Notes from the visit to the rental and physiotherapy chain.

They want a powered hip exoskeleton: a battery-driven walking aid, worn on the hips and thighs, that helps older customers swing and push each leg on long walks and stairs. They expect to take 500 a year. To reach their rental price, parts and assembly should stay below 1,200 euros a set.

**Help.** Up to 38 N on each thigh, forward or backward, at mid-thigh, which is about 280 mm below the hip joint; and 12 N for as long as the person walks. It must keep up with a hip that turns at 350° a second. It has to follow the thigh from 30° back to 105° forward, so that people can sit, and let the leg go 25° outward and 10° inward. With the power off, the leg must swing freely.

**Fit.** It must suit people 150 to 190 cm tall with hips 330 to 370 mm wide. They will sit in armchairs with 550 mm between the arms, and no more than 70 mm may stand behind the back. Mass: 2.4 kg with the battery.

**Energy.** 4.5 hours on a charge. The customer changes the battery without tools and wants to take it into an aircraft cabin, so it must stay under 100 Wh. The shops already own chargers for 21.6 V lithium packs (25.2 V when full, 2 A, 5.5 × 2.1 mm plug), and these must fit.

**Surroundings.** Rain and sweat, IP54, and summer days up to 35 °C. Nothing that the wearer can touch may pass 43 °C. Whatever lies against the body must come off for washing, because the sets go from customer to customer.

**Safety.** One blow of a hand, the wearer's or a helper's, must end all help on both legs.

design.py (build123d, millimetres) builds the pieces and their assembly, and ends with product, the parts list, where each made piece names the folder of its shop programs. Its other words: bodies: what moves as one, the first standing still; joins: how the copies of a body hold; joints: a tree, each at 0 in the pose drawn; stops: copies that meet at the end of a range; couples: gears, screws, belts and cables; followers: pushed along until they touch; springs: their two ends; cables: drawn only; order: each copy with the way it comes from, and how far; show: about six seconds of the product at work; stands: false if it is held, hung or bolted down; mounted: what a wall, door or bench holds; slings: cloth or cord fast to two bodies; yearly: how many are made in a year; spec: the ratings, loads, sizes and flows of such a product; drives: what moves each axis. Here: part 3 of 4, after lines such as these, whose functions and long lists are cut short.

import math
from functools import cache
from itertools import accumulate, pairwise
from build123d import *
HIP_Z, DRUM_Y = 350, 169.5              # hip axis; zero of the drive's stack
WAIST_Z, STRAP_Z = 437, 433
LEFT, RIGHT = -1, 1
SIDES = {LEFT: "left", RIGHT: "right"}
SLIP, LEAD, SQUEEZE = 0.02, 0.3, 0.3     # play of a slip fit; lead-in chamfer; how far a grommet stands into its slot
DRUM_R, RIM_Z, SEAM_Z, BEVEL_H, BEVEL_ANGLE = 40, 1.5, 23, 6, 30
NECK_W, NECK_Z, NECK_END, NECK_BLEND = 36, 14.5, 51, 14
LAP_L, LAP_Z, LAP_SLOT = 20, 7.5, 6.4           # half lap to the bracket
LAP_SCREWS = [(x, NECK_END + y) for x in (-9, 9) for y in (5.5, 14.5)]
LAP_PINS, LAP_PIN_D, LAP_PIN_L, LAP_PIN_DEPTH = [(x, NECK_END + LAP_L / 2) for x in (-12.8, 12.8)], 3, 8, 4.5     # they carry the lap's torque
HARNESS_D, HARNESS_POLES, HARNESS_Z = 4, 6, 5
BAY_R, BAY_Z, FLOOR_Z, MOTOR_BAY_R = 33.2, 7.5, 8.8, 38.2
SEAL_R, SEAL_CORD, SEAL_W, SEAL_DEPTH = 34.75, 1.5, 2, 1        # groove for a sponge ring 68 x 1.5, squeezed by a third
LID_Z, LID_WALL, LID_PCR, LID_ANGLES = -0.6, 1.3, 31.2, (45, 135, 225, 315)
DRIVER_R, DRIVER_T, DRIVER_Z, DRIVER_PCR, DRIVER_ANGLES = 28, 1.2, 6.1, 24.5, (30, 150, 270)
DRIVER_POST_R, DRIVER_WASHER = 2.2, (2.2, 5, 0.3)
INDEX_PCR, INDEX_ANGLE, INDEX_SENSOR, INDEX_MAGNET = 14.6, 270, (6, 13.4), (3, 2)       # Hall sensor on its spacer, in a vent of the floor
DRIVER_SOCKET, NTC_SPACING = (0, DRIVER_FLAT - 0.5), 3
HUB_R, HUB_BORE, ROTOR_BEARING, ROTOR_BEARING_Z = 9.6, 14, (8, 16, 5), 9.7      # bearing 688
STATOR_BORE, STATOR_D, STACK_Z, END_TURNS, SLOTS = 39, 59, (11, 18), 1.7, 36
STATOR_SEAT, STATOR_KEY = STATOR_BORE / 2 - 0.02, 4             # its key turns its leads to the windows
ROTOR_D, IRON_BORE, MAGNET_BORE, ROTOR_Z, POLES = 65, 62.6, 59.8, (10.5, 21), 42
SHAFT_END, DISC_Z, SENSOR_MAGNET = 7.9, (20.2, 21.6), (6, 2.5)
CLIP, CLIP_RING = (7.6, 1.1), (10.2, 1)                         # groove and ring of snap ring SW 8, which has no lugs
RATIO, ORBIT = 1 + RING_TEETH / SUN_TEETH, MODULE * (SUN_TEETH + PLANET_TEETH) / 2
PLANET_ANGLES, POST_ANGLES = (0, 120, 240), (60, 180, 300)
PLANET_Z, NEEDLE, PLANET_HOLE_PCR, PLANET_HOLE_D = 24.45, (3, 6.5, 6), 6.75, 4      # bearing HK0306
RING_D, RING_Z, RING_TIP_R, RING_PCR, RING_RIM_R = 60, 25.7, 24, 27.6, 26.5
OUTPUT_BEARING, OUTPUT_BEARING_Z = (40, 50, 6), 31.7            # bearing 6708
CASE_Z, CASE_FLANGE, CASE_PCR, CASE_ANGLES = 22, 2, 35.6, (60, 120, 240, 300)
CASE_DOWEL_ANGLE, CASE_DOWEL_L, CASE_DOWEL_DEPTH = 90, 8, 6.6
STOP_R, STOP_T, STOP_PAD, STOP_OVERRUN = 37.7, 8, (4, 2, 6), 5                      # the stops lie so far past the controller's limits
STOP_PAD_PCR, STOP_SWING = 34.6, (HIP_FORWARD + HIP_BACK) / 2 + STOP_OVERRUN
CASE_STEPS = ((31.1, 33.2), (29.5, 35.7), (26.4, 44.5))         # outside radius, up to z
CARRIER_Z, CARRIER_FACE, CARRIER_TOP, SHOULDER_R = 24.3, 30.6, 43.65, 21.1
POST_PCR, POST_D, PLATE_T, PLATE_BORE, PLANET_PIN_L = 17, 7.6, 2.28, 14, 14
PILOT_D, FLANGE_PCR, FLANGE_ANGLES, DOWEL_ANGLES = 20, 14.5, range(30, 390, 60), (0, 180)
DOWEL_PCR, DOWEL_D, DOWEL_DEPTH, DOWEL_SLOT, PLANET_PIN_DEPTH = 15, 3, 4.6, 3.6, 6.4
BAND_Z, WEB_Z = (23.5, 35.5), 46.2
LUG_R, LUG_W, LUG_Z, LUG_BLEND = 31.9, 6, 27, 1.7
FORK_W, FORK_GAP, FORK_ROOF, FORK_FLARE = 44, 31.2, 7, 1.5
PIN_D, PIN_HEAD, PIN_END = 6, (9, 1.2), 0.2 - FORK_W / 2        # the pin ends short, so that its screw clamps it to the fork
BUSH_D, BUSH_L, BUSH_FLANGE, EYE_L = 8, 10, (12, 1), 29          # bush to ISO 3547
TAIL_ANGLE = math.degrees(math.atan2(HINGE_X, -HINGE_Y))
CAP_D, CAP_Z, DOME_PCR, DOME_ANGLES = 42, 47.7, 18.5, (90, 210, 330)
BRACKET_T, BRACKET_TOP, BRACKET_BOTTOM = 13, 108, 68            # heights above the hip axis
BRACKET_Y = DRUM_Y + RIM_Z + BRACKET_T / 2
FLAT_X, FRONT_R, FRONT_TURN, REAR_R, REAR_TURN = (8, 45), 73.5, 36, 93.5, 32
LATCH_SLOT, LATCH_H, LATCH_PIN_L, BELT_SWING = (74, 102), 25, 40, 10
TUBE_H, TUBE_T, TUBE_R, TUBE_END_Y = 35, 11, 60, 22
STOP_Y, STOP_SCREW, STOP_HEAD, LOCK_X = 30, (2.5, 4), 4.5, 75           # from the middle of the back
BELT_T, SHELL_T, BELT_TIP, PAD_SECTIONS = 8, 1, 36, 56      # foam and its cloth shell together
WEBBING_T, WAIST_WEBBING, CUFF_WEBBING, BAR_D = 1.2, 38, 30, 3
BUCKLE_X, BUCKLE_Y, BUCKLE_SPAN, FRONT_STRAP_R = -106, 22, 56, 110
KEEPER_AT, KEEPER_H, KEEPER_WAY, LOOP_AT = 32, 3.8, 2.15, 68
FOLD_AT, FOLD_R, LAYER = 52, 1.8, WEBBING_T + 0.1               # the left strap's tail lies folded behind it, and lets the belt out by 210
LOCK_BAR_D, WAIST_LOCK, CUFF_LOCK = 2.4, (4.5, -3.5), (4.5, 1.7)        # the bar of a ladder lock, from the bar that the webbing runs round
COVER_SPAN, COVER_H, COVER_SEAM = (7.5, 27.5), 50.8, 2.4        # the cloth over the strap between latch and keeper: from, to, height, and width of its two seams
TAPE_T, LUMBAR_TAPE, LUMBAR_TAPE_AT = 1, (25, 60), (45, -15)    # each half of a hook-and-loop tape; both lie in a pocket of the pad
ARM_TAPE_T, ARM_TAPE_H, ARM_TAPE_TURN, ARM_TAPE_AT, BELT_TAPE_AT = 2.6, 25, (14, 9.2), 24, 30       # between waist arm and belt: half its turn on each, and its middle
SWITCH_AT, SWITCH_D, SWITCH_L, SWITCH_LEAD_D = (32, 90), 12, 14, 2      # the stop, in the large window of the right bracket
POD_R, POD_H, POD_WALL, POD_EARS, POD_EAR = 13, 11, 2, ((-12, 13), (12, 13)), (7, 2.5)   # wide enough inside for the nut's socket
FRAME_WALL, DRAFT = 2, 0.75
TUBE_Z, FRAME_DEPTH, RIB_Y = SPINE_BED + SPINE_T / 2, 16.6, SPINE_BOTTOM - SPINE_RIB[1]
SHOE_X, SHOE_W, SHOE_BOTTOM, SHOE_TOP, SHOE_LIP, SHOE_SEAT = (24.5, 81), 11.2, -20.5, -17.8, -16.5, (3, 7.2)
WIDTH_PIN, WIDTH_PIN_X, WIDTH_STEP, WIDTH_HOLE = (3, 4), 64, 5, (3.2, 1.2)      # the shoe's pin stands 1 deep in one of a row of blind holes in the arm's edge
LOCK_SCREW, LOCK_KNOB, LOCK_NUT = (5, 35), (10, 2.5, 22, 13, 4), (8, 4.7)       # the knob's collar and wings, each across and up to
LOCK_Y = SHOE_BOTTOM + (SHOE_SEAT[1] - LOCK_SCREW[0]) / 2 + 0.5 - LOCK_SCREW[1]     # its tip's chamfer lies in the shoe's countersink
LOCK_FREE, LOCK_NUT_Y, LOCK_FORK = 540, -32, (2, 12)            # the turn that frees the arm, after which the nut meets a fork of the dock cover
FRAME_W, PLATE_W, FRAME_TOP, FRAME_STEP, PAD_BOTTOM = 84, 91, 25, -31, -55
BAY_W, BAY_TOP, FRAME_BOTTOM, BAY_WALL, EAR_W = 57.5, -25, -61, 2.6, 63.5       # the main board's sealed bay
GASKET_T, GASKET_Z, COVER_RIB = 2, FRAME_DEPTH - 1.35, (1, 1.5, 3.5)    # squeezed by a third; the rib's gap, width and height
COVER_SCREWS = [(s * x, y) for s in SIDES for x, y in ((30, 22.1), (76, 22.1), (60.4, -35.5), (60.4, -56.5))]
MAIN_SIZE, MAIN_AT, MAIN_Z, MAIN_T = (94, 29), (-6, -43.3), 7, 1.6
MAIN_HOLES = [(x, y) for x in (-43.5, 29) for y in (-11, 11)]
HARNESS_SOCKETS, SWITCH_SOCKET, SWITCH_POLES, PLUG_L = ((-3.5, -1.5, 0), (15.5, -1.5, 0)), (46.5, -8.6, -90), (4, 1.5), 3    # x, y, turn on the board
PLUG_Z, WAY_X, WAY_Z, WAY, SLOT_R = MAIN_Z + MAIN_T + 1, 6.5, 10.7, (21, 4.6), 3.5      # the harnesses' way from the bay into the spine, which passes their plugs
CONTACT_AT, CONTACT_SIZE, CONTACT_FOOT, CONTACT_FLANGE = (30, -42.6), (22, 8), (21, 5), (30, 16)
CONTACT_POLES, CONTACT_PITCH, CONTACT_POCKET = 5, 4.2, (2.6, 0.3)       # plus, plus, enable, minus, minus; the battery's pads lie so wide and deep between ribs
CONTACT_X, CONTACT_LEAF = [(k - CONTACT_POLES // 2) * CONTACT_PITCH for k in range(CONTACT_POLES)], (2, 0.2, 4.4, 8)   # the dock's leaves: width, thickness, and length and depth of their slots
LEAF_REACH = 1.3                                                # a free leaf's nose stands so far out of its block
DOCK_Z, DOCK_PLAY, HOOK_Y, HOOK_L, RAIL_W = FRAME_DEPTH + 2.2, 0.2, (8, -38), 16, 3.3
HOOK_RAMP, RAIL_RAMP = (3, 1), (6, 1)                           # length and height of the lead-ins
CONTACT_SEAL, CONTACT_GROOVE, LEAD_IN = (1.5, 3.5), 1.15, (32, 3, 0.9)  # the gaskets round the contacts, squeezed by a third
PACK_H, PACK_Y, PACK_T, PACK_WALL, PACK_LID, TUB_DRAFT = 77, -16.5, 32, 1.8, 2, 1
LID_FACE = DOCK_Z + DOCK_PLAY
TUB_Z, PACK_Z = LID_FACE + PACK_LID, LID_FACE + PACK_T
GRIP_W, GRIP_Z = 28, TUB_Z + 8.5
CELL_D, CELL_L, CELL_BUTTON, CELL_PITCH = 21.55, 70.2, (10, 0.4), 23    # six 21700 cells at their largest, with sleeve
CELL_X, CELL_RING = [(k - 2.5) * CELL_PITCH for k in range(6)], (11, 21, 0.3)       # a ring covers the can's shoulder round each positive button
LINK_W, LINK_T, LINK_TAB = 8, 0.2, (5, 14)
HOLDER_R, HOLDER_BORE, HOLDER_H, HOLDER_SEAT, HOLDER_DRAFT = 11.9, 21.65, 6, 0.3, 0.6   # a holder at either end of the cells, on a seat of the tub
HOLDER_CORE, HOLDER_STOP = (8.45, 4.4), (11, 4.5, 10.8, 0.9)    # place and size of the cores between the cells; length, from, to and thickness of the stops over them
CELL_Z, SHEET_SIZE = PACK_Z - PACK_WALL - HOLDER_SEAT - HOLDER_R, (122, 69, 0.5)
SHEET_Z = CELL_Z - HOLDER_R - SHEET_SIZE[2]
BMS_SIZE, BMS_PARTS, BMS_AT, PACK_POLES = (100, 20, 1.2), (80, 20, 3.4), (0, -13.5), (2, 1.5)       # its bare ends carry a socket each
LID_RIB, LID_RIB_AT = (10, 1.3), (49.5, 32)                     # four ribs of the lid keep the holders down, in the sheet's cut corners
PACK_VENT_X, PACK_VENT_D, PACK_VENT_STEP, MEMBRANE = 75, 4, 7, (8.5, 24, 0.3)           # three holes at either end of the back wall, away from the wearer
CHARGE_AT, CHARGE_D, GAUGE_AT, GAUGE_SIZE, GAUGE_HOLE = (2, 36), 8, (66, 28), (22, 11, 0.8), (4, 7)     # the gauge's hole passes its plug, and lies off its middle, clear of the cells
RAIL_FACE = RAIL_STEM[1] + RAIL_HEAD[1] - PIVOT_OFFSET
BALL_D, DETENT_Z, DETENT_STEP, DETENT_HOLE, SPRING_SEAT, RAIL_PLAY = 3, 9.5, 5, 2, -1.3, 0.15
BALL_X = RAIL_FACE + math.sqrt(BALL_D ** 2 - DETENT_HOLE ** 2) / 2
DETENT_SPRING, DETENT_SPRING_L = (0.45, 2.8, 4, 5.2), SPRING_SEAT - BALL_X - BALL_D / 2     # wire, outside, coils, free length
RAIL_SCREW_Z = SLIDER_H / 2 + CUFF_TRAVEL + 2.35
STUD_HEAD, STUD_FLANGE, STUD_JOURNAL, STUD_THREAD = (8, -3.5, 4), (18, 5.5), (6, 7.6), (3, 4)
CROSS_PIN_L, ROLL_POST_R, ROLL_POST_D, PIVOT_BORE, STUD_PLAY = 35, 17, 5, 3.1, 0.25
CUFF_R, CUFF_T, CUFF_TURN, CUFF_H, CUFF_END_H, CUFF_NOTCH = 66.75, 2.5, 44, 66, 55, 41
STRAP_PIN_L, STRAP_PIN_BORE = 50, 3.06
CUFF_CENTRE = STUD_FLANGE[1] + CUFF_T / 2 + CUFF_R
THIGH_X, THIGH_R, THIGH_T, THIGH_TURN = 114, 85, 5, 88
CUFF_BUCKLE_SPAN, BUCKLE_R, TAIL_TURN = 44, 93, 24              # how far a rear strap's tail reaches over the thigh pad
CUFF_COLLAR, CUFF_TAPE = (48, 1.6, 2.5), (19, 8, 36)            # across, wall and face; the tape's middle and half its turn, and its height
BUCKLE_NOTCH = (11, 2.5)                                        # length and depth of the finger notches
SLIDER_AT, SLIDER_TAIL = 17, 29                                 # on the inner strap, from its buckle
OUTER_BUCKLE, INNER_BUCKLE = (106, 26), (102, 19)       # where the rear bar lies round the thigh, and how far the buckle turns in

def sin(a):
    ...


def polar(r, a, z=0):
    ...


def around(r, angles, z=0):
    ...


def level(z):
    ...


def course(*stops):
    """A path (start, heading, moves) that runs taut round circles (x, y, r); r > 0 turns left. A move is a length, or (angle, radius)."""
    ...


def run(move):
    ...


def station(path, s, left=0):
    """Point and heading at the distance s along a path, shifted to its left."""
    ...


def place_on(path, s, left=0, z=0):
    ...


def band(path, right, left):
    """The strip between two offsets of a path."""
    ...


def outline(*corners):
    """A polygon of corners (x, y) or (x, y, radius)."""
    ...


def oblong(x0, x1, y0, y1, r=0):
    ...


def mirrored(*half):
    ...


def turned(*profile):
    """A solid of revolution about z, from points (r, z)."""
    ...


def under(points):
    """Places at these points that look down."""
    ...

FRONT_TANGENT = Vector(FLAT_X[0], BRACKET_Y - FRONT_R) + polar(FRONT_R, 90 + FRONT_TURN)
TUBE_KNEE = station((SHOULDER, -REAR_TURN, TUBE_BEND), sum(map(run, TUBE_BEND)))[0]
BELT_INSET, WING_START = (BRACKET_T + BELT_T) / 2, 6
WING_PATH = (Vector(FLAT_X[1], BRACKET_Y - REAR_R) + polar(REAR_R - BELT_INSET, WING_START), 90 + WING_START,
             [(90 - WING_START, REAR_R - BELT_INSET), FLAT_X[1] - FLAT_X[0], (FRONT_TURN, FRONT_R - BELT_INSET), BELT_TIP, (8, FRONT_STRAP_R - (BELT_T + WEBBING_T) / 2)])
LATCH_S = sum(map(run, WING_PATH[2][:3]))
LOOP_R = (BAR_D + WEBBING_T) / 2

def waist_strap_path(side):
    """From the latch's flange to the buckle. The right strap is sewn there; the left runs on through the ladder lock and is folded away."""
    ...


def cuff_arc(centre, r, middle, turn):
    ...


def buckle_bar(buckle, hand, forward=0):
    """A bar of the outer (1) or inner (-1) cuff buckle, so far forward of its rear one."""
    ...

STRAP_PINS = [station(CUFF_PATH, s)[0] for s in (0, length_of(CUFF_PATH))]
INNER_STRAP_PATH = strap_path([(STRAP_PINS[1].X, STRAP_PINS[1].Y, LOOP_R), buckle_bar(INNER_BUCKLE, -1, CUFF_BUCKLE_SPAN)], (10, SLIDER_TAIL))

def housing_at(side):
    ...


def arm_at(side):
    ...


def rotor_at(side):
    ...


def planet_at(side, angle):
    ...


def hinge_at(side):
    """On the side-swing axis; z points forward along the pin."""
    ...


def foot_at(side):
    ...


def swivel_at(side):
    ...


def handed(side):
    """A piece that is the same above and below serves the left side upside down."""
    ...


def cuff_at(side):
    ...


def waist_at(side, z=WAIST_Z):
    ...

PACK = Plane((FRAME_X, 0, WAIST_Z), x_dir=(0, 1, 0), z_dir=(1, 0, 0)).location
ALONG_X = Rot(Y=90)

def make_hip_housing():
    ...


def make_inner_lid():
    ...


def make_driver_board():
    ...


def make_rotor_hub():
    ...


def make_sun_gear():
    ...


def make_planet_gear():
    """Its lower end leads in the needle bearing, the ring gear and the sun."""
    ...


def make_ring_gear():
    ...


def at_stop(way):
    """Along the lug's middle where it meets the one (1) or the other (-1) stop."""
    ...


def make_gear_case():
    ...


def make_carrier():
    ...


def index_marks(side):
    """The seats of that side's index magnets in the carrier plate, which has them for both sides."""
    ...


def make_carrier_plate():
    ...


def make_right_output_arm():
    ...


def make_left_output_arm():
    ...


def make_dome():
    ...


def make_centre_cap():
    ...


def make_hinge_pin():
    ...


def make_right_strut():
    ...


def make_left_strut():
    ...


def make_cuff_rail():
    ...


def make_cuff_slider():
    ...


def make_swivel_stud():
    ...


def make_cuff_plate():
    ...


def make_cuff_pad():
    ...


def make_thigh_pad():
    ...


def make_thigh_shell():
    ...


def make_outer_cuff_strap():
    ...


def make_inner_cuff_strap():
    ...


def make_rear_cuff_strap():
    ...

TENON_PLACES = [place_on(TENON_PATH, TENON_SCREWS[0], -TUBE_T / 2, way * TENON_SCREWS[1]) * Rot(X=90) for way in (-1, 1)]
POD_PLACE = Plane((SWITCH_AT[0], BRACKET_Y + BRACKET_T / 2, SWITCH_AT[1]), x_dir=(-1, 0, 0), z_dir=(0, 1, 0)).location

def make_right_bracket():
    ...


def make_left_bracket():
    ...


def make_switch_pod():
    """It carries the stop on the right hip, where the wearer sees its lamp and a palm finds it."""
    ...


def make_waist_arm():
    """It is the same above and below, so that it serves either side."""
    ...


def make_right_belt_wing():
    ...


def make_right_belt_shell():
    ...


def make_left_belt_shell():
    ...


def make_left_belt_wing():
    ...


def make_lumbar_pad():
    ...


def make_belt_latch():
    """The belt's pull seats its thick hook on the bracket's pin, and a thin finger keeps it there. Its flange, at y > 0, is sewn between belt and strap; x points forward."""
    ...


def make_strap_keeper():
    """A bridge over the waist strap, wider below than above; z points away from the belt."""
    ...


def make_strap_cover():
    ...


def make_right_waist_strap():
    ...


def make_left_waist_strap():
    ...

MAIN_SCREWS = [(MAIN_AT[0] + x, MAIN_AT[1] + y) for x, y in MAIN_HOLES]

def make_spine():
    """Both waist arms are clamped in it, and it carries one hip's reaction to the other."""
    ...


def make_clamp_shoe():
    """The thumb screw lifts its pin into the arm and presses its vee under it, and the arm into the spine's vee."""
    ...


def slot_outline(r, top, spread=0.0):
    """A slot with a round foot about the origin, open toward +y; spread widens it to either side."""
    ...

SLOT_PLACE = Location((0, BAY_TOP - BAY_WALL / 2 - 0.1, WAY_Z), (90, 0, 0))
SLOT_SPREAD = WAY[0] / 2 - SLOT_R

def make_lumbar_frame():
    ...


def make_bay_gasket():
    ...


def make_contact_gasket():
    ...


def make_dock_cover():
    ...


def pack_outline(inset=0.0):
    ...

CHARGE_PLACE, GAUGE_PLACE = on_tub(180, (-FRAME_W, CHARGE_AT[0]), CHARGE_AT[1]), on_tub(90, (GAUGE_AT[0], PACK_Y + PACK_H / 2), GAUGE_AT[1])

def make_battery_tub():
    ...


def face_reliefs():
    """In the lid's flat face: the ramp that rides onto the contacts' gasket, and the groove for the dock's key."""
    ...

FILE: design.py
@cache
def make_battery_lid():
    top, low, (length, rise) = PACK_Y + PACK_H / 2, PACK_Y - PACK_H / 2, RAIL_RAMP
    with BuildPart() as lid:
        with BuildSketch(level(LID_FACE)):      # its side edges are the rails, whose lower ends are ramps
            add(oblong(-FRAME_W - RAIL_W, FRAME_W + RAIL_W, low, top, 4))
            with Locations(CONTACT_AT):
                Rectangle(CONTACT_SIZE[0] + 0.4, CONTACT_SIZE[1] + 0.4, mode=Mode.SUBTRACT)
        extrude(amount=PACK_LID)
        for side in SIDES:
            extrude(Plane.YZ.offset(side * FRAME_W) * outline((low, TUB_Z - rise), (low + length, TUB_Z), (low, TUB_Z)), side * RAIL_W, mode=Mode.SUBTRACT)
        add(face_reliefs(), mode=Mode.SUBTRACT)
        with BuildSketch(level(TUB_Z)):
            add(pack_outline(PACK_WALL + 0.15))
            add(pack_outline(PACK_WALL + 1.3), mode=Mode.SUBTRACT)
        extrude(amount=1.5)
        with BuildSketch(level(TUB_Z)), Locations((0, PACK_Y)), GridLocations(2 * LID_RIB_AT[0], 2 * LID_RIB_AT[1], 2, 2):
            Rectangle(*LID_RIB)
        extrude(amount=CELL_Z - HOLDER_R - TUB_Z - 0.05, taper=DRAFT)
        with BuildSketch(level(TUB_Z)), Locations((0, top - PACK_WALL + 0.2)):     # floor of the finger recess
            Rectangle(GRIP_W - 0.2, 1.4)
        extrude(amount=GRIP_Z - TUB_Z - 0.1, taper=DRAFT)
        with BuildSketch(Plane.XZ.offset(-top)):
            for side in SIDES:
                Polygon(*((side * x, z) for x, z in ((GRIP_W / 2 - 0.1, TUB_Z), (GRIP_W / 2 - 0.6, GRIP_Z), (GRIP_W / 2 + 1, GRIP_Z))[::side]), align=None)
        extrude(amount=5, mode=Mode.SUBTRACT)
    return lid.part


@cache
def make_cell_holder():
    """It keeps the cells apart and off the case."""
    (core_y, core), (length, near, far, thick) = HOLDER_CORE, HOLDER_STOP
    between = [(a + b) / 2 for a, b in pairwise(CELL_X)]
    with BuildPart() as holder:
        with BuildSketch():
            SlotCenterToCenter(CELL_X[-1] - CELL_X[0], 2 * HOLDER_R)
        extrude(amount=-HOLDER_H, taper=HOLDER_DRAFT)
        for size, places in ((HOLDER_BORE, [(x, 0) for x in CELL_X]), (core, [(x, way * core_y) for x in between for way in (-1, 1)])):
            with Locations(*places):
                add(turned((0, 0), (size / 2, 0), (size / 2 + HOLDER_H * sin(HOLDER_DRAFT), -HOLDER_H), (0, -HOLDER_H)), mode=Mode.SUBTRACT)
        with BuildSketch(), Locations(*((x, way * (near + far) / 2) for x in between for way in (-1, 1))):
            RectangleRounded(length, far - near, 1)
        extrude(amount=thick)
    return holder.part


def sheet_outline():
    (x, y), (cut_x, cut_y) = (size / 2 for size in SHEET_SIZE[:2]), (place - size / 2 - 2 for place, size in zip(LID_RIB_AT, LID_RIB))
    quarter = [(x, cut_y, 1), (cut_x, cut_y, 1), (cut_x, y, 1)]
    return mirrored(*((a, -b, r) for a, b, r in quarter[::-1]), *quarter)


@cache
def make_insulating_sheet():
    """It lies on both holders, and carries protection board and contacts, so that all is soldered on the open block.."""
    with BuildPart() as sheet:
        extrude(sheet_outline(), SHEET_SIZE[2])
    return sheet.part


# ================================================================ Bought parts
@cache
def sleeve(bore, outside, length):
    with BuildPart() as part:
        add(turned((bore / 2, 0), (outside / 2, 0), (outside / 2, length), (bore / 2, length)))
    return part.part


@cache
def dowel(d, length):
    with BuildPart() as part:
        Cylinder(d / 2, length, align=(Align.CENTER, Align.CENTER, Align.MIN))
        chamfer(part.edges().filter_by(GeomType.CIRCLE), d / 10)
    return part.part


@cache
def screw(head, d, length):
    """A "cap" (ISO 4762), "button" (ISO 7380), "flat" (ISO 10642), "pan" (ISO 7045), "low" or thread-forming "sunk" screw."""
    r = d / 2
    top = {"cap": [(r, 0), (0.95 * d - (d > 2) * 0.12, 0), (0.95 * d - (d > 2) * 0.12, d, 0.2), (0, d)], "button": [(r, 0), (0.94 * d, 0), (0.94 * d, 0.1 * d), (0.55 * d, 0.55 * d, d / 2), (0, 0.55 * d)],
           "flat": [(r, r - 1.12 * d), (1.12 * d, 0), (0, 0)], "sunk": [(r, r - 0.985 * d), (0.985 * d, 0), (0, 0)], "low": [(r, 0), (d, 0), (d, 0.8, 0.3), (0, 0.8)],
           "pan": [(r, 0), (0.95 * d + (d == 2) * 0.1, 0), (0.95 * d + (d == 2) * 0.1, 0.82 * d, 0.45 * d), (0, 0.82 * d)]}[head]
    with BuildPart() as part:
        add(turned((0, -length), (0.78 * r, -length), (r, 0.12 * d - length), *top))
        with BuildSketch(level(top[-1][1])):
            RegularPolygon((0.4 if head == "cap" else 0.33) * d, 6, major_radius=False)
        extrude(amount=-0.42 * d, mode=Mode.SUBTRACT)
    return part.part


@cache
def make_stator():
    """Frameless outer-rotor motor: the wound stack."""
    yoke = STATOR_BORE / 2 + 2
    with BuildPart() as stator:
        with BuildSketch(level(STACK_Z[0])):
            Circle(STATOR_D / 2)
            Circle(STATOR_BORE / 2, mode=Mode.SUBTRACT)
            add(oblong(-STATOR_KEY / 2, STATOR_KEY / 2, STATOR_SEAT - 1, yoke))
            with PolarLocations((yoke + STATOR_D / 2) / 2 + 0.5, SLOTS, 180 / SLOTS):
                Rectangle(STATOR_D / 2 - yoke + 1, 0.6, mode=Mode.SUBTRACT)
        extrude(amount=STACK_Z[1] - STACK_Z[0])
        with BuildPart(mode=Mode.PRIVATE) as coil:
            with BuildSketch(Plane.YZ.offset(yoke + 0.3)), Locations((0, sum(STACK_Z) / 2)):
                SlotOverall(STACK_Z[1] - STACK_Z[0] + 2 * END_TURNS, 3.2, rotation=90)
            extrude(amount=STATOR_D / 2 - yoke - 1.3)
        with PolarLocations(0, SLOTS):
            add(coil.part)
    return stator.part


@cache
def make_magnet_ring():
    with BuildPart() as rotor:
        add(turned((IRON_BORE / 2, ROTOR_Z[0]), (ROTOR_D / 2, ROTOR_Z[0]), (ROTOR_D / 2, ROTOR_Z[1]), (IRON_BORE / 2, ROTOR_Z[1])))
        with BuildSketch(level(STACK_Z[0])), PolarLocations(MAGNET_BORE / 2, POLES):
            Rectangle(1.6, 3.6, align=(Align.MIN, Align.CENTER))
        extrude(amount=STACK_Z[1] - STACK_Z[0])
    return rotor.part


@cache
def make_grommet():
    """It is slit along its floor and fills the neck's channel; the lid's seal crosses its flat top."""
    half, top = LAP_SLOT / 2 + SQUEEZE, RIM_Z + SEAL_DEPTH
    with BuildPart() as grommet:
        with BuildSketch(Plane.XZ.offset(-NECK_END)):
            add(oblong(-half, half, top, BAY_Z + SQUEEZE))
            with Locations((0, HARNESS_Z)):
                Circle(HARNESS_D / 2 - 0.1, mode=Mode.SUBTRACT)
        extrude(amount=NECK_END - BAY_R)
    return grommet.part


@cache
def slit_ring(bore, outside, length, slit):
    with BuildPart() as ring:
        add(sleeve(bore, outside, length))
        Box(outside, slit, 3 * length, align=(Align.MIN, Align.CENTER, Align.CENTER), mode=Mode.SUBTRACT)
    return ring.part


@cache
def make_index_sensor():
    """The chip lies flat on top of the spacer that its leads run down."""
    d, height = INDEX_SENSOR
    with BuildPart() as sensor:
        add(dowel(d, height - 1.5))
        with Locations((0, 0, height - 1.5)):
            add(block(3.2, 4, 1.5))
    return sensor.part


@cache
def make_lid_seal():
    with BuildPart() as seal:
        Torus(SEAL_R, SEAL_CORD / 2)
    return seal.part


@cache
def make_hinge_bush():
    bore, (flange, thick) = PIN_D / 2 + 0.01, BUSH_FLANGE
    with BuildPart() as bush:
        add(turned((bore, thick - BUSH_L), (BUSH_D / 2 - 0.3, thick - BUSH_L), (BUSH_D / 2, thick + 0.5 - BUSH_L), (BUSH_D / 2, 0), (flange / 2, 0), (flange / 2, thick), (bore, thick)))
    return bush.part


@cache
def make_ball():
    with BuildPart() as ball:
        Sphere(BALL_D / 2)
    return ball.part


@cache
def make_detent_spring():
    wire, outer = DETENT_SPRING[:2]
    return sleeve(outer - 2 * wire, outer, DETENT_SPRING_L)


@cache
def nut(d, flats, height):
    with BuildPart() as part:
        with BuildSketch():
            RegularPolygon(flats / 2, 6, major_radius=False)
            Circle(d / 2, mode=Mode.SUBTRACT)
        extrude(amount=height)
    return part.part


@cache
def make_slot_grommet():
    """It is slit to both harnesses and the switch's lead, and stands into its slot all round; the gasket lies on its flat top."""
    top, half = GASKET_Z - WAY_Z, BAY_WALL / 2 + 0.1
    with BuildPart() as grommet:
        extrude(slot_outline(SLOT_R + SQUEEZE, top, SLOT_SPREAD), half, both=True)
        for way in (-1, 1):
            extrude(level(way * half) * slot_outline(SLOT_R + 1.5, top, SLOT_SPREAD), way * 0.7)
        with Locations((WAY_X, 0), (-WAY_X, 0)):
            Cylinder(HARNESS_D / 2 - 0.1, 4 * half, mode=Mode.SUBTRACT)
        Cylinder(SWITCH_LEAD_D / 2 - 0.1, 4 * half, mode=Mode.SUBTRACT)
    return grommet.part


@cache
def make_thumb_screw():
    (d, length), (collar, neck, span, top, thick) = LOCK_SCREW, LOCK_KNOB
    with BuildPart() as part:
        add(turned((0, -length), (d / 2 - 0.5, -length), (d / 2, 0.5 - length), (d / 2, 0), (collar / 2, 0), (collar / 2, top - 4, 2), (0, top - 4)))
        with BuildSketch(Plane.XZ):
            add(oblong(-span / 2, span / 2, neck, top, thick))
        extrude(amount=thick / 2, both=True)
    return part.part


@cache
def make_power_switch():
    with BuildPart() as switch:
        add(turned((0, -SWITCH_L), (SWITCH_D / 2, -SWITCH_L), (SWITCH_D / 2, 0), (7.5, 0), (7.5, 1), (4.5, 1), (4.5, 3.5), (8, 3.5), (8, 6, 1.2), (0, 7)))
    return switch.part


@cache
def make_charge_socket():
    """With its rubber cap on."""
    with BuildPart() as socket:
        add(turned((0, -12), (3.2, -12), (3.2, -8), (CHARGE_D / 2, -8), (CHARGE_D / 2, 0), (5.5, 0), (5.5, 2.2, 0.8), (3.5, 2.2), (3.2, 1.8), (0, 1.8)))
    return socket.part


@cache
def make_charge_gauge():
    """A sealed membrane with a key and four lamps."""
    length, width, height = GAUGE_SIZE
    with BuildPart() as gauge:
        extrude(oblong(-length / 2, length / 2, -width / 2, width / 2, 1.5), height)
        with BuildSketch(level(height)):
            with Locations((-6.5, 0)):
                Circle(2.8)
            with Locations((4, 0)), GridLocations(3, 0, 4, 1):
                Circle(0.9)
        extrude(amount=0.2)
    return gauge.part


@cache
def block(length, width, height):
    with BuildPart() as part:
        Box(length, width, height, align=(Align.CENTER, Align.CENTER, Align.MIN))
    return part.part


@cache
def make_battery_contacts():
    """Its face is at z = 0 and its shoulder lies behind the lid; each pad is the floor of a pocket, whose ramp lifts the dock's leaf out."""
    width, depth = CONTACT_POCKET
    with BuildPart() as contacts:
        add(block(*CONTACT_SIZE, PACK_LID))
        chamfer(contacts.faces().sort_by(Axis.Z)[0].edges(), LEAD)
        with Locations((0, 0, PACK_LID)):
            add(block(CONTACT_SIZE[0] + 4, CONTACT_SIZE[1] + 4, SHEET_Z - TUB_Z))
        for x in CONTACT_X:
            extrude(Plane.YZ.offset(x) * outline((-3.5, 0), (3.2, 0), (3.2, depth), (-1.5, depth)), width / 2, both=True, mode=Mode.SUBTRACT)
    return contacts.part


@cache
def make_dock_contacts():
    """It stands on the main board, and its flange presses a gasket against the dock cover."""
    width, _, length, depth = CONTACT_LEAF
    with BuildPart() as contacts:
        for size, (bottom, top) in zip((CONTACT_FOOT, CONTACT_FLANGE, CONTACT_SIZE), pairwise((MAIN_Z + MAIN_T, GASKET_Z - 1.2, GASKET_Z, LID_FACE))):
            with Locations((0, 0, bottom)):
                add(block(*size, top - bottom))
        with BuildSketch(level(LID_FACE)), Locations(*((x, 0) for x in CONTACT_X)):
            Rectangle(width + SLIP, length)
        extrude(amount=-depth, mode=Mode.SUBTRACT)
    return contacts.part


@cache
def make_dock_leaf():
    """The folded spring of one pole. The battery's lid rides over its nose, which is drawn free, into the pad that it presses on."""
    width, thick, length, depth = CONTACT_LEAF
    r, foot = 0.8, thick / 2 - depth
    folds = [(way * (length / 2 - r - thick), foot + r + 2.1 * k, way * r) for k, way in enumerate((1, -1, 1, -1))]
    path = course((-length / 2, foot, 0), *folds, (0, LEAF_REACH - thick / 2 - r / 2, -r / 2), (length / 2 - thick, -0.3, 0))
    with BuildPart() as leaf:
        extrude(Plane.YZ * band(path, -thick / 2, thick / 2), width / 2, both=True)
    return leaf.part


@cache
def make_protection_board():
    with BuildPart() as board:
        add(block(*BMS_SIZE))
        add(block(*BMS_PARTS))
    return board.part


@cache
def make_socket(poles, pitch=2):
    """Board socket of a locking connector; its mouth is at y = 0 and faces +y."""
    half = poles * pitch / 2
    with BuildPart() as socket:
        extrude(oblong(-half - 2, half + 2, -7.5, 0), 2)
        extrude(level(0.3) * oblong(-half - 1.2, half + 1.2, -4, 0), 1.4, mode=Mode.SUBTRACT)
        extrude(level(0.3) * oblong(-half - 2.5, half + 2.5, -3.6, -2), 1.4, mode=Mode.SUBTRACT)
    return socket.part


@cache
def make_plug(poles, pitch=2):
    """Its two side latches catch in the socket's windows."""
    side = poles * pitch / 2 + 1.2
    with BuildPart() as plug:
        extrude(level(0.3) * mirrored((side, -4), (side, -3.4), (side + 0.35, -2.3), (side + 0.35, -2), (side, -2), (side, 0)), 1.4)
        extrude(level(0.1) * outline((-side - 0.5, 0), (side + 0.5, 0), (side + 0.5, PLUG_L, 0.5), (0.5 - side, PLUG_L), (-side - 0.5, PLUG_L - 1)), 1.9)
        with BuildSketch(), Locations((side - 0.8, -3), (0.8 - side, -3)):
            Rectangle(0.6, 5)
        extrude(amount=2, mode=Mode.SUBTRACT)
    return plug.part


@cache
def make_cell():
    """Its positive button looks along z."""
    button, shoulder = CELL_BUTTON[0] / 2, CELL_L / 2 - CELL_BUTTON[1]
    with BuildPart() as cell:
        add(turned((0, -CELL_L / 2), (CELL_D / 2, -CELL_L / 2, 0.8), (CELL_D / 2, shoulder, 0.8), (button, shoulder), (button, CELL_L / 2), (0, CELL_L / 2)))
    return cell.part


@cache
def make_cell_link(cells):
    """Nickel strip over the ends of one or two cells; its tab looks toward the lid, and on a link lies over the negative end."""
    with BuildPart() as link:
        with BuildSketch():
            add(oblong(-LINK_W / 2, LINK_W / 2 + (cells - 1) * CELL_PITCH, -LINK_W / 2, LINK_W / 2))
            Rectangle(*LINK_TAB, align=(Align.CENTER, Align.MAX))
        extrude(amount=LINK_T / 2, both=True)
    return link.part


@cache
def make_main_board():
    with BuildPart() as board:
        with BuildSketch():
            Rectangle(*MAIN_SIZE)
            with Locations(*MAIN_HOLES):
                Circle(1.2, mode=Mode.SUBTRACT)
        extrude(amount=MAIN_T)
    return board.part


@cache
def buckle_half(webbing, span, socket, knob=False, lock=None):
    """Half of a buckle along x, with its outer face at +y: the socket lies toward -x, the tongue toward +x. A second bar, which pinches the tail, makes a ladder lock of it."""
    way, high, joint = -1 if socket else 1, webbing + 8, span / 2 - 13
    end, thick = way * (span / 2 + (lock[0] + 1.5 if lock else 2.5)), 9 if socket else 7
    with BuildPart() as half:
        with BuildSketch(Plane.XZ):
            add(outline((joint, -high / 2, 1.5), (end, -high / 2, 4), (end, high / 2, 4), (joint, high / 2, 1.5)))
        extrude(amount=thick / 2, both=True)
        fillet(half.edges().filter_by(lambda e: abs(abs(e.center().Y) - thick / 2) < 0.01), 1.2)
        with Locations((way * (span / 2 + 2), 0, 0)):
            Box(14, thick, webbing + 1.5, mode=Mode.SUBTRACT)
        if lock:
            with Locations((way * (span / 2 + lock[0]), lock[1], 0)):
                Cylinder(LOCK_BAR_D / 2, webbing + 3)
        with Locations((way * span / 2, 0, 0)):
            Cylinder(BAR_D / 2, webbing + 2)
        with Locations((joint, 0, 0)):
            Box(16 + 0.3 * socket, 4 + 0.3 * socket, webbing - 2 + 0.3 * socket, align=(Align.MAX, Align.CENTER, Align.CENTER), mode=Mode.SUBTRACT if socket else Mode.ADD)
        if socket and knob:
            with Locations((0, thick / 2, high / 2 - 11)):
                Cylinder(8, 5, rotation=(90, 0, 0))
            with Locations((-6, thick / 2, 8 - high / 2)):
                Cylinder(2.5, 2, rotation=(90, 0, 0), mode=Mode.SUBTRACT)
        elif socket:
            with BuildSketch(Plane.XZ), Locations(*((joint - 9, k * high / 2) for k in (-1, 1))):
                Ellipse(BUCKLE_NOTCH[0] / 2, BUCKLE_NOTCH[1])
            extrude(amount=thick, both=True, mode=Mode.SUBTRACT)
            with Locations((joint - 5, thick / 2, 0), (joint - 13, thick / 2, 0)):
                Box(2.5, 1.6, webbing + 2)
    return half.part


@cache
def curved_tape(r, thickness, turn, height):
    """Half of a reclosable tape, which lies on a cylinder about z to either side of x; a negative thickness lies inside it."""
    with BuildPart() as tape:
        extrude(band(cuff_arc(0, r + thickness / 2, 0, turn), -abs(thickness) / 2, abs(thickness) / 2), height / 2, both=True)
    return tape.part


@cache
def make_strap_loop():
    """Elastic, round the waist strap and both layers of its tail, which run along x."""
    layers, wall = WEBBING_T + LAYER + 2 * FOLD_R, 0.7
    with BuildPart() as loop:
        with BuildSketch(Plane.YZ), Locations(((WEBBING_T - layers) / 2, 0)):
            RectangleRounded(layers + 2 * wall, WAIST_WEBBING + 2 * wall + 1, wall * 0.8)
            Rectangle(layers, WAIST_WEBBING + 1, mode=Mode.SUBTRACT)
        extrude(amount=4, both=True)
    return loop.part


@cache
def make_strap_slider():
    """Strap and tail run along x, over its two end bars and under its middle bar."""
    tail, grip, bar, half = 2 * LOOP_R - (2 * LOOP_R - LAYER) * SLIDER_AT / SLIDER_TAIL, WEBBING_T / 2 - 0.15, 2.4, 6.5
    with BuildPart() as slider:
        extrude(oblong(-half, half, -grip - bar, tail + grip + bar, 1), CUFF_WEBBING / 2 + 3.3, both=True)
        with BuildSketch():
            Rectangle(3 * half, 4 * half)
            for x, y in ((bar / 2 - half, -grip - bar / 2), (0, tail + grip + bar / 2), (half - bar / 2, -grip - bar / 2)):
                with Locations((x, y)):
                    RectangleRounded(bar, bar, 1, mode=Mode.SUBTRACT)
        extrude(amount=CUFF_WEBBING / 2 + 0.5, both=True, mode=Mode.SUBTRACT)
    return slider.part


# ================================================================ Assembly
def at(place, *point):
    return tuple(round(v, 4) for v in (place * Pos(*point)).position)


def way(place, *direction):
    return tuple(round(b - a, 4) for a, b in zip((place.position), (place * Pos(*direction)).position))


def in_housing(places):
    return [housing_at(side) * (p if isinstance(p, Location) else Pos(p)) for side in SIDES for p in places]


def in_arm(places):
    return [arm_at(side) * (p if isinstance(p, Location) else Pos(p)) for side in SIDES for p in places]


def dome_at(side):
    return arm_at(side) * Rot(Z=side * TAIL_ANGLE)


def cuff_buckle_at(side, buckle, hand):
    return cuff_at(side) * handed(hand) * Location((*buckle_bar(buckle, 1, CUFF_BUCKLE_SPAN / 2)[:2], 0), (0, 0, buckle[1]))


def rear_strap_at(side, buckle, hand):
    return cuff_at(side) * handed(hand) * Pos(THIGH_X, 0) * Rot(Z=buckle[0] - OUTER_BUCKLE[0]) * Pos(-THIGH_X, 0)


def on_lock(side, y):
    """On a thumb screw's axis; z points down."""
    return PACK * Location((side * LOCK_X, y, TUBE_Z), (90, 0, 0))


def latch_at(side):
    return waist_at(side, LATCH_Z) * place_on(WING_PATH, LATCH_S, -BELT_INSET)


def cell_end(x, end):
    return PACK * Location((x, PACK_Y + end * (CELL_L + LINK_T) / 2, CELL_Z), (90, 0, 0))


def cuff_tape_at(side, hand):
    return cuff_at(side) * Pos(CUFF_CENTRE, 0) * Rot(Z=180 + hand * CUFF_TAPE[0])


WAIST_BUCKLE = Location((BUCKLE_X, BUCKLE_Y, STRAP_Z), (0, 0, 90))
BUCKLES = ((OUTER_BUCKLE, 1), (INNER_BUCKLE, -1))
LATCH_Z = HIP_Z + sum(LATCH_SLOT) / 2
MAIN_TOP = PACK * Pos(*MAIN_AT, MAIN_Z + MAIN_T)
DRIVER_PLACE = Location((0, 0, DRIVER_Z), (0, 180, 0))
POWER_SOCKETS = [*(MAIN_TOP * Location((x, y, 0), (0, 0, turn)) for x, y, turn in HARNESS_SOCKETS), *in_housing([DRIVER_PLACE * Pos(*DRIVER_SOCKET, DRIVER_T)])]
SIGNAL_SOCKET = MAIN_TOP * Location((*SWITCH_SOCKET[:2], 0), (0, 0, SWITCH_SOCKET[2]))
LINKS = [(x, (-1) ** k) for k, x in enumerate(CELL_X[:-1])]
CELLS = [PACK * Location((x, PACK_Y, CELL_Z), (90 * (-1) ** k, 0, 0)) for k, x in enumerate(CELL_X)]
BMS_PLACE = PACK * Location((*BMS_AT, SHEET_Z), (0, 180, 0))
PACK_SOCKETS = [BMS_PLACE * Location((-side * BMS_SIZE[0] / 2, 0, BMS_SIZE[2]), (0, 0, 90 * side)) for side in SIDES]      # charge socket, gauge
POD = Pos(0, 0, HIP_Z) * POD_PLACE
ARM_TAPE_PLACE = Location(TUBE_KNEE - Vector(TUBE_R, 0), (0, 0, ARM_TAPE_AT))
BELT_TAPE_PLACE = Location((FLAT_X[1], BRACKET_Y - REAR_R, 0), (0, 0, BELT_TAPE_AT))


def keeper_at(side):
    point, heading = station(WING_PATH, LATCH_S + KEEPER_AT, -BELT_T / 2)
    return Plane((point.X, side * point.Y, STRAP_Z), x_dir=polar(side, side * heading), z_dir=polar(1, side * (heading - 90))).location


if __name__ == "__main__":
    assembly = Compound(children=[
        PACK * make_lumbar_frame(),  # Lumbar frame-1
        PACK * Pos(0, 0, TUBE_Z) * make_spine(),  # Spine-1
        PACK * Pos(0, 0, GASKET_Z) * make_bay_gasket(),  # Bay gasket-1
        PACK * SLOT_PLACE * make_slot_grommet(),  # Slot grommet-1
        PACK * make_dock_cover(),  # Dock cover-1
        *[PACK * Pos(*CONTACT_AT, z) * make_contact_gasket() for z in (DOCK_Z - CONTACT_GROOVE, GASKET_Z)],  # Contact gasket
        *[PACK * Pos(x, y, DOCK_Z) * screw("sunk", 2.5, 10) for x, y in COVER_SCREWS],  # Cover screw
        PACK * Pos(*MAIN_AT, MAIN_Z) * make_main_board(),  # Main board-1
        *[PACK * Pos(x, y, MAIN_Z + MAIN_T) * screw("pan", 2.2, 6.5) for x, y in MAIN_SCREWS],  # Main board screw
        *[p * make_socket(HARNESS_POLES) for p in POWER_SOCKETS],  # Power socket
        *[p * make_plug(HARNESS_POLES) for p in POWER_SOCKETS],  # Power plug
        SIGNAL_SOCKET * make_socket(*SWITCH_POLES),  # Switch socket-1
        SIGNAL_SOCKET * make_plug(*SWITCH_POLES),  # Switch plug-1
        PACK * Pos(*CONTACT_AT) * make_dock_contacts(),  # Dock contacts-1
        *[PACK * Pos(CONTACT_AT[0] + x, CONTACT_AT[1], LID_FACE) * make_dock_leaf() for x in CONTACT_X],  # Dock leaf
        *[on_lock(s, LOCK_Y) * make_thumb_screw() for s in SIDES],  # Thumb screw
        *[on_lock(s, LOCK_NUT_Y) * nut(LOCK_SCREW[0], *LOCK_NUT) for s in SIDES],  # Lock nut
        *[PACK * Location((0, 0, TUBE_Z), (0, 90 - 90 * s, 0)) * make_clamp_shoe() for s in SIDES],  # Clamp shoe
        *[PACK * Location((s * WIDTH_PIN_X, SHOE_BOTTOM, TUBE_Z), (-90, 0, 0)) * dowel(*WIDTH_PIN) for s in SIDES],  # Width pin
        PACK * make_lumbar_pad(),  # Lumbar pad-1
        *[PACK * Pos(s * LUMBAR_TAPE_AT[0], LUMBAR_TAPE_AT[1], -TAPE_T) * block(*LUMBAR_TAPE, TAPE_T) for s in SIDES],  # Lumbar hook tape
        *[PACK * Pos(s * LUMBAR_TAPE_AT[0], LUMBAR_TAPE_AT[1], -2 * TAPE_T) * block(*LUMBAR_TAPE, TAPE_T) for s in SIDES],  # Lumbar loop tape
        PACK * make_battery_lid(),  # Battery lid-1
        PACK * make_battery_tub(),  # Battery tub-1
        PACK * Pos(*CONTACT_AT, LID_FACE) * make_battery_contacts(),  # Battery contacts-1
        PACK * CHARGE_PLACE * make_charge_socket(),  # Charge socket-1
        PACK * CHARGE_PLACE * Pos(0, 0, -PACK_WALL - 2) * nut(CHARGE_D, 10, 2),  # Socket nut-1
        PACK * GAUGE_PLACE * make_charge_gauge(),  # Charge gauge-1
        *[PACK * Pos(s * PACK_VENT_X, PACK_Y, PACK_Z - PACK_WALL - MEMBRANE[2]) * block(*MEMBRANE) for s in SIDES],  # Vent membrane
        *[PACK * Location((0, PACK_Y + end * CELL_L / 2, CELL_Z), (-90 * end, 0, 0)) * make_cell_holder() for end in (-1, 1)],  # Cell holder
        *[p * make_cell() for p in CELLS],  # Cell
        *[p * Pos(0, 0, CELL_L / 2 - CELL_BUTTON[1]) * sleeve(*CELL_RING) for p in CELLS],  # Cell ring
        *[cell_end(x, end) * make_cell_link(2) for x, end in LINKS],  # Cell link
        *[cell_end(x, -1) * make_cell_link(1) for x in (CELL_X[0], CELL_X[-1])],  # Cell tab
        PACK * Pos(0, PACK_Y, SHEET_Z) * make_insulating_sheet(),  # Insulating sheet-1

        BMS_PLACE * make_protection_board(),  # Protection board-1
        *[p * make_socket(*PACK_POLES) for p in PACK_SOCKETS],  # Pack socket
        *[p * make_plug(*PACK_POLES) for p in PACK_SOCKETS],  # Pack plug

        *[waist_at(s) * make_waist_arm() for s in SIDES],  # Waist arm
        *[PACK * Location((s * STOP_Y, -TUBE_H / 2, TUBE_Z), (90, 0, 0)) * screw("cap", *STOP_SCREW) for s in SIDES],  # Width screw
        *[waist_at(s) * p * screw("button", 3, 8) for s in SIDES for p in TENON_PLACES],  # Tenon screw
        Pos(0, 0, HIP_Z) * make_left_bracket(),  # Left bracket-1
        Pos(0, 0, HIP_Z) * make_right_bracket(),  # Right bracket-1
        POD * make_switch_pod(),  # Switch pod-1
        *[POD * Pos(*ear, POD_EAR[1]) * screw("button", 2.5, 8) for ear in POD_EARS],  # Pod screw
        POD * Pos(0, 0, POD_H) * make_power_switch(),  # Power switch-1
        POD * Pos(0, 0, POD_H - POD_WALL - 2) * nut(SWITCH_D, 14, 2),  # Switch nut-1
        *[Pos(FRONT_TANGENT.X, s * FRONT_TANGENT.Y, LATCH_Z - LATCH_PIN_L / 2) * dowel(BAR_D, LATCH_PIN_L) for s in SIDES],  # Latch pin
        *[latch_at(s) * make_belt_latch() for s in SIDES],  # Belt latch
        Pos(0, 0, WAIST_Z) * make_left_belt_wing(),  # Left belt wing-1
        Pos(0, 0, WAIST_Z) * make_right_belt_wing(),  # Right belt wing-1
        Pos(0, 0, WAIST_Z) * make_left_belt_shell(),  # Left belt shell-1
        Pos(0, 0, WAIST_Z) * make_right_belt_shell(),  # Right belt shell-1
        *[keeper_at(s) * make_strap_keeper() for s in SIDES],  # Strap keeper
        *[waist_at(s, STRAP_Z) * place_on(WING_PATH, LATCH_S + sum(COVER_SPAN) / 2, -BELT_T / 2) * ALONG_X * make_strap_cover() for s in SIDES],  # Strap cover
        *[waist_at(s) * ARM_TAPE_PLACE * curved_tape(TUBE_R - TUBE_T / 2, -ARM_TAPE_T, ARM_TAPE_TURN[0], ARM_TAPE_H) for s in SIDES],  # Arm tape
        *[waist_at(s) * BELT_TAPE_PLACE * curved_tape(REAR_R - BRACKET_T / 2, ARM_TAPE_T, ARM_TAPE_TURN[1], ARM_TAPE_H) for s in SIDES],  # Belt tape
        Pos(0, 0, STRAP_Z) * make_left_waist_strap(),  # Left waist strap-1
        Pos(0, 0, STRAP_Z) * make_right_waist_strap(),  # Right waist strap-1
        place_on(waist_strap_path(LEFT), LOOP_AT, 0, STRAP_Z) * make_strap_loop(),  # Strap loop-1
        WAIST_BUCKLE * buckle_half(WAIST_WEBBING, BUCKLE_SPAN, True, True, WAIST_LOCK),  # Waist buckle socket-1
        WAIST_BUCKLE * buckle_half(WAIST_WEBBING, BUCKLE_SPAN, False),  # Waist buckle tongue-1

        *[housing_at(s) * make_hip_housing() for s in SIDES],  # Hip housing
        *[p * screw("flat", 3, 10) for p in in_housing(under((x, y, RIM_Z) for x, y in LAP_SCREWS))],  # Neck screw
        *[p * slit_ring(1.8, LAP_PIN_D, LAP_PIN_L, 0.5) for p in in_housing([(x, y, LAP_Z - LAP_PIN_L / 2) for x, y in LAP_PINS])],  # Lap pin
        *[housing_at(s) * make_grommet() for s in SIDES],  # Grommet
        *[p * make_lid_seal() for p in in_housing([(0, 0, RIM_Z + SEAL_DEPTH - SEAL_CORD / 2)])],  # Lid seal
        *[housing_at(s) * make_inner_lid() for s in SIDES],  # Inner lid
        *[p * screw("flat", 2, 6) for p in in_housing(under(around(LID_PCR, LID_ANGLES, LID_Z)))],  # Lid screw
        *[p * make_driver_board() for p in in_housing([DRIVER_PLACE])],  # Driver board
        *[p * make_index_sensor() for p in in_housing([polar(INDEX_PCR, INDEX_ANGLE, DRIVER_Z)])],  # Index sensor
        *[p * sleeve(*DRIVER_WASHER) for p in in_housing(under(around(DRIVER_PCR, DRIVER_ANGLES, DRIVER_Z - DRIVER_T)))],  # Driver washer
        *[p * screw("pan", 2, 4) for p in in_housing(under(around(DRIVER_PCR, DRIVER_ANGLES, DRIVER_Z - DRIVER_T - DRIVER_WASHER[2])))],  # Driver screw
        *[housing_at(s) * make_stator() for s in SIDES],  # Stator
        *[p * sleeve(12.6, *ROTOR_BEARING[1:]) for p in in_housing([(0, 0, ROTOR_BEARING_Z + k * ROTOR_BEARING[2]) for k in (0, 1)])],  # Rotor bearing outer
        *[p * sleeve(ROTOR_BEARING[0], 10.6, ROTOR_BEARING[2]) for p in in_housing([(0, 0, ROTOR_BEARING_Z + k * ROTOR_BEARING[2]) for k in (0, 1)])],  # Rotor bearing inner
        *[rotor_at(s) * make_rotor_hub() for s in SIDES],  # Rotor hub
        *[rotor_at(s) * make_magnet_ring() for s in SIDES],  # Magnet ring
        *[rotor_at(s) * make_sun_gear() for s in SIDES],  # Sun gear
        *[p * dowel(*SENSOR_MAGNET) for p in in_housing([(0, 0, SHAFT_END)])],  # Encoder magnet
        *[p * slit_ring(CLIP[0], *CLIP_RING, 2) for p in in_housing([(0, 0, ROTOR_BEARING_Z - CLIP_RING[1])])],  # Circlip
        *[housing_at(s) * make_gear_case() for s in SIDES],  # Gear case
        *[p * screw("cap", 2.5, 8) for p in in_housing(around(CASE_PCR, CASE_ANGLES, CASE_Z + CASE_FLANGE))],  # Case screw
        *[p * dowel(DOWEL_D, CASE_DOWEL_L) for p in in_housing([polar(CASE_PCR, CASE_DOWEL_ANGLE, CASE_Z + CASE_FLANGE - CASE_DOWEL_L)])],  # Case dowel
        *[p * block(*STOP_PAD) for p in in_housing([at_stop(k) * Pos(STOP_PAD_PCR, k * (LUG_W + STOP_PAD[1]) / 2, CASE_STEPS[0][1] - STOP_PAD[2]) for k in (-1, 1)])],  # Stop pad
        *[p * make_ring_gear() for p in in_housing([(0, 0, RING_Z)])],  # Ring gear
        *[p * screw("cap", 2, 10) for p in in_housing(under(around(RING_PCR, range(0, 360, 60), RING_Z)))],  # Ring screw
        *[p * sleeve(43.2, *OUTPUT_BEARING[1:]) for p in in_housing([(0, 0, OUTPUT_BEARING_Z + k * OUTPUT_BEARING[2]) for k in (0, 1)])],  # Output bearing outer
        *[p * sleeve(OUTPUT_BEARING[0], 43.1, OUTPUT_BEARING[2]) for p in in_arm([(0, 0, OUTPUT_BEARING_Z + k * OUTPUT_BEARING[2]) for k in (0, 1)])],  # Output bearing inner
        *[arm_at(s) * make_carrier() for s in SIDES],  # Carrier
        *[p * make_carrier_plate() for p in in_arm([(0, 0, CARRIER_Z - PLATE_T)])],  # Carrier plate
        *[arm_at(s) * Pos(p.X, p.Y, CARRIER_Z - PLATE_T) * dowel(*INDEX_MAGNET) for s in SIDES for p in index_marks(s)],  # Index magnet
        *[p * screw("flat", 2.5, 6) for p in in_arm(under(around(POST_PCR, POST_ANGLES, CARRIER_Z - PLATE_T)))],  # Plate screw
        *[p * dowel(NEEDLE[0], PLANET_PIN_L) for p in in_arm(around(ORBIT, PLANET_ANGLES, CARRIER_Z - PLATE_T + 0.1))],  # Planet pin
        *[planet_at(s, a) * make_planet_gear() for s in SIDES for a in PLANET_ANGLES],  # Planet gear
        *[planet_at(s, a) * sleeve(5.5, *NEEDLE[1:]) for s in SIDES for a in PLANET_ANGLES],  # Needle cup
        *[planet_at(s, a) * sleeve(NEEDLE[0], 5.4, NEEDLE[2]) for s in SIDES for a in PLANET_ANGLES],  # Needle cage
        arm_at(LEFT) * make_left_output_arm(),  # Left output arm-1
        arm_at(RIGHT) * make_right_output_arm(),  # Right output arm-1
        *[p * screw("flat", 3, 8) for p in in_arm(around(FLANGE_PCR, FLANGE_ANGLES, WEB_Z))],  # Flange screw
        *[arm_at(s) * Pos(s * DOWEL_PCR, 0, WEB_Z - 6.1) * dowel(DOWEL_D, 6) for s in SIDES],  # Flange dowel
        *[dome_at(s) * make_dome() for s in SIDES],  # Dome
        *[dome_at(s) * Pos(p) * screw("flat", 2, 4) for s in SIDES for p in around(DOME_PCR, DOME_ANGLES, CAP_Z)],  # Dome screw
        *[p * make_centre_cap() for p in in_arm([(0, 0, CAP_Z)])],  # Centre cap

        *[hinge_at(s) * make_hinge_pin() for s in SIDES],  # Hinge pin
        *[hinge_at(s) * Pos(0, 0, -FORK_W / 2 - 0.8) * sleeve(3.2, 9, 0.8) for s in SIDES],  # Hinge washer
        *[hinge_at(s) * Location((0, 0, -FORK_W / 2 - 0.8), (180, 0, 0)) * screw("button", 3, 5) for s in SIDES],  # Hinge screw
        *[hinge_at(s) * Rot(X=a) * Pos(0, 0, EYE_L / 2) * make_hinge_bush() for s in SIDES for a in (0, 180)],  # Hinge bush
        foot_at(LEFT) * make_left_strut(),  # Left strut-1
        foot_at(RIGHT) * make_right_strut(),  # Right strut-1
        *[swivel_at(s) * make_cuff_rail() for s in SIDES],  # Cuff rail
        *[swivel_at(s) * Pos(RAIL_FACE, 0, z) * ALONG_X * screw("button", 2.5, 8) for s in SIDES for z in (-RAIL_SCREW_Z, RAIL_SCREW_Z)],  # Rail screw
        *[swivel_at(s) * make_cuff_slider() for s in SIDES],  # Cuff slider
        *[swivel_at(s) * Pos(BALL_X, 0, DETENT_Z) * make_ball() for s in SIDES],  # Detent ball
        *[swivel_at(s) * Pos(BALL_X + BALL_D / 2, 0, DETENT_Z) * ALONG_X * make_detent_spring() for s in SIDES],  # Detent spring
        *[swivel_at(s) * ALONG_X * make_swivel_stud() for s in SIDES],  # Swivel stud
        *[swivel_at(s) * Location((0, CROSS_PIN_L / 2, 0), (90, 0, 0)) * dowel(BAR_D, CROSS_PIN_L) for s in SIDES],  # Cross pin
        *[swivel_at(s) * ALONG_X * Pos(0, 0, STUD_JOURNAL[1]) * sleeve(3.2, 9, 0.8) for s in SIDES],  # Stud washer
        *[swivel_at(s) * ALONG_X * Pos(0, 0, STUD_JOURNAL[1] + 0.8) * screw("low", 3, 4) for s in SIDES],  # Stud screw
        *[cuff_at(s) * make_cuff_plate() for s in SIDES],  # Cuff plate
        *[cuff_at(s) * make_cuff_pad() for s in SIDES],  # Cuff pad
        *[cuff_tape_at(s, hand) * curved_tape(CUFF_R - CUFF_T / 2, -TAPE_T, *CUFF_TAPE[1:]) for s in SIDES for hand in (-1, 1)],  # Cuff hook tape
        *[cuff_tape_at(s, hand) * curved_tape(CUFF_R - CUFF_T / 2 - TAPE_T, -TAPE_T, *CUFF_TAPE[1:]) for s in SIDES for hand in (-1, 1)],  # Cuff loop tape
        *[cuff_at(s) * Pos(p.X, p.Y, -STRAP_PIN_L / 2) * dowel(BAR_D, STRAP_PIN_L) for s in SIDES for p in STRAP_PINS],  # Strap pin
        *[cuff_at(s) * make_outer_cuff_strap() for s in SIDES],  # Outer cuff strap
        *[cuff_at(s) * make_inner_cuff_strap() for s in SIDES],  # Inner cuff strap
        *[rear_strap_at(s, *b) * make_rear_cuff_strap() for s in SIDES for b in BUCKLES],  # Rear cuff strap
        *[cuff_at(s) * place_on(INNER_STRAP_PATH, sum(map(run, INNER_STRAP_PATH[2][:3])) - SLIDER_AT) * make_strap_slider() for s in SIDES],  # Strap slider
        *[cuff_buckle_at(s, *b) * buckle_half(CUFF_WEBBING, CUFF_BUCKLE_SPAN, True) for s in SIDES for b in BUCKLES],  # Cuff buckle socket
        *[cuff_buckle_at(s, *b) * buckle_half(CUFF_WEBBING, CUFF_BUCKLE_SPAN, False, lock=CUFF_LOCK) for s in SIDES for b in BUCKLES],  # Cuff buckle tongue
        *[cuff_at(s) * make_thigh_pad() for s in SIDES],  # Thigh pad
        *[cuff_at(s) * make_thigh_shell() for s in SIDES],  # Thigh shell
    ])

# ================================================================ Product
PER_SIDE = {"Tenon screw": 2, "Neck screw": 4, "Lap pin": 2, "Lid screw": 4, "Driver screw": 3, "Driver washer": 3, "Rotor bearing outer": 2, "Rotor bearing inner": 2, "Case screw": 4, "Stop pad": 2,
            "Ring screw": 6, "Output bearing outer": 2, "Output bearing inner": 2, "Plate screw": 3, "Planet pin": 3, "Planet gear": 3, "Needle cup": 3, "Needle cage": 3,
            "Flange screw": 6, "Index magnet": 2, "Dome screw": 3, "Hinge bush": 2, "Rail screw": 2, "Strap pin": 2, "Cuff buckle socket": 2, "Cuff buckle tongue": 2, "Rear cuff strap": 2,
            "Cuff hook tape": 2, "Cuff loop tape": 2}


def one(side, name, k=0):
    """A copy on that side; a name in lower case is that of a handed piece."""
    if name.islower():
        return f"{SIDES[side].title()} {name}-1"
    return f"{name}-{k + 1 + PER_SIDE.get(name, 1) * (side == RIGHT)}"


def every(side, *names):
    return [one(side, name, k) for name in names for k in range(PER_SIDE.get(name, 1))]


def numbers(name, count):
    return [f"{name}-{k + 1}" for k in range(count)]


def made(name, material, finish):
    return name, {"folder": name.lower().replace(" ", "_"), "material": material, "finish": finish}


def bought(name, what, material=None, finish=None, grams=None, **more):
    return name, {"bought": what, **{key: value for key, value in (("material", material), ("finish", finish), ("grams", grams)) if value}, **more}


def male(d, pitch, start, length):
    return [{"male": True, "d": d, "pitch": pitch, "from": [0, 0, -start], "to": [0, 0, -length]}]


GREY, BLACK, RED, CLOTH = "#8b9096 paint", "#1d1d20 plastic", "#e8283c plastic", "#1b1b1d fabric"
MOTOR = "frameless outer-rotor BLDC motor 65 x 7, bore 39, 36 slots 42 poles, 24 V, 0.135 N m/A, 0.72 ohm, 10 A peak, with thermistor"
DOCK_CONTACTS = "flanged spring battery contact block for a board, 5 poles with 1.5 of travel, 36 V, 12 A each"
# The A356 castings are heat treated to T6, for which their programs have no step
PIECES = dict([
    made("Lumbar frame", "PA6-GF30", BLACK), made("Dock cover", "PA6-GF30", BLACK), made("Main board", "FR4", "green"), made("Lumbar pad", "foam", CLOTH),
    made("Battery tub", "PC-ABS V0", "#2a2a2e plastic"), made("Battery lid", "PC-ABS V0", "#2a2a2e plastic"), made("Waist arm", "aluminium 6061-T6", GREY),
    made("Cell holder", "PC-ABS V0", BLACK), made("Insulating sheet", "card", "#2f5d4a plastic"), made("Switch pod", "PC-ABS", "#7d8288 plastic"), made("Strap cover", "fabric", CLOTH),
    made("Spine", "aluminium 6061-T6", "aluminium"), made("Clamp shoe", "aluminium 6061-T6", "aluminium"), *(made(f"{where} gasket", "foam", "black rubber") for where in ("Bay", "Contact")),
    *(made(f"{s} bracket", "aluminium A356", GREY) for s in ("Left", "Right")), *(made(f"{s} belt wing", "foam", CLOTH) for s in ("Left", "Right")),
    *(made(f"{s} belt shell", "fabric", CLOTH) for s in ("Left", "Right")), made("Thigh shell", "fabric", CLOTH),
    *(made(f"{s} waist strap", "fabric", "#28282b fabric") for s in ("Left", "Right")), made("Belt latch", "acetal (POM)", RED), made("Strap keeper", "TPU", RED),
    made("Hip housing", "aluminium 6061-T6", GREY), made("Inner lid", "PA6-GF30", "#8b9096 plastic"), made("Driver board", "FR4", "green"), made("Rotor hub", "aluminium 7075-T6", "aluminium"),
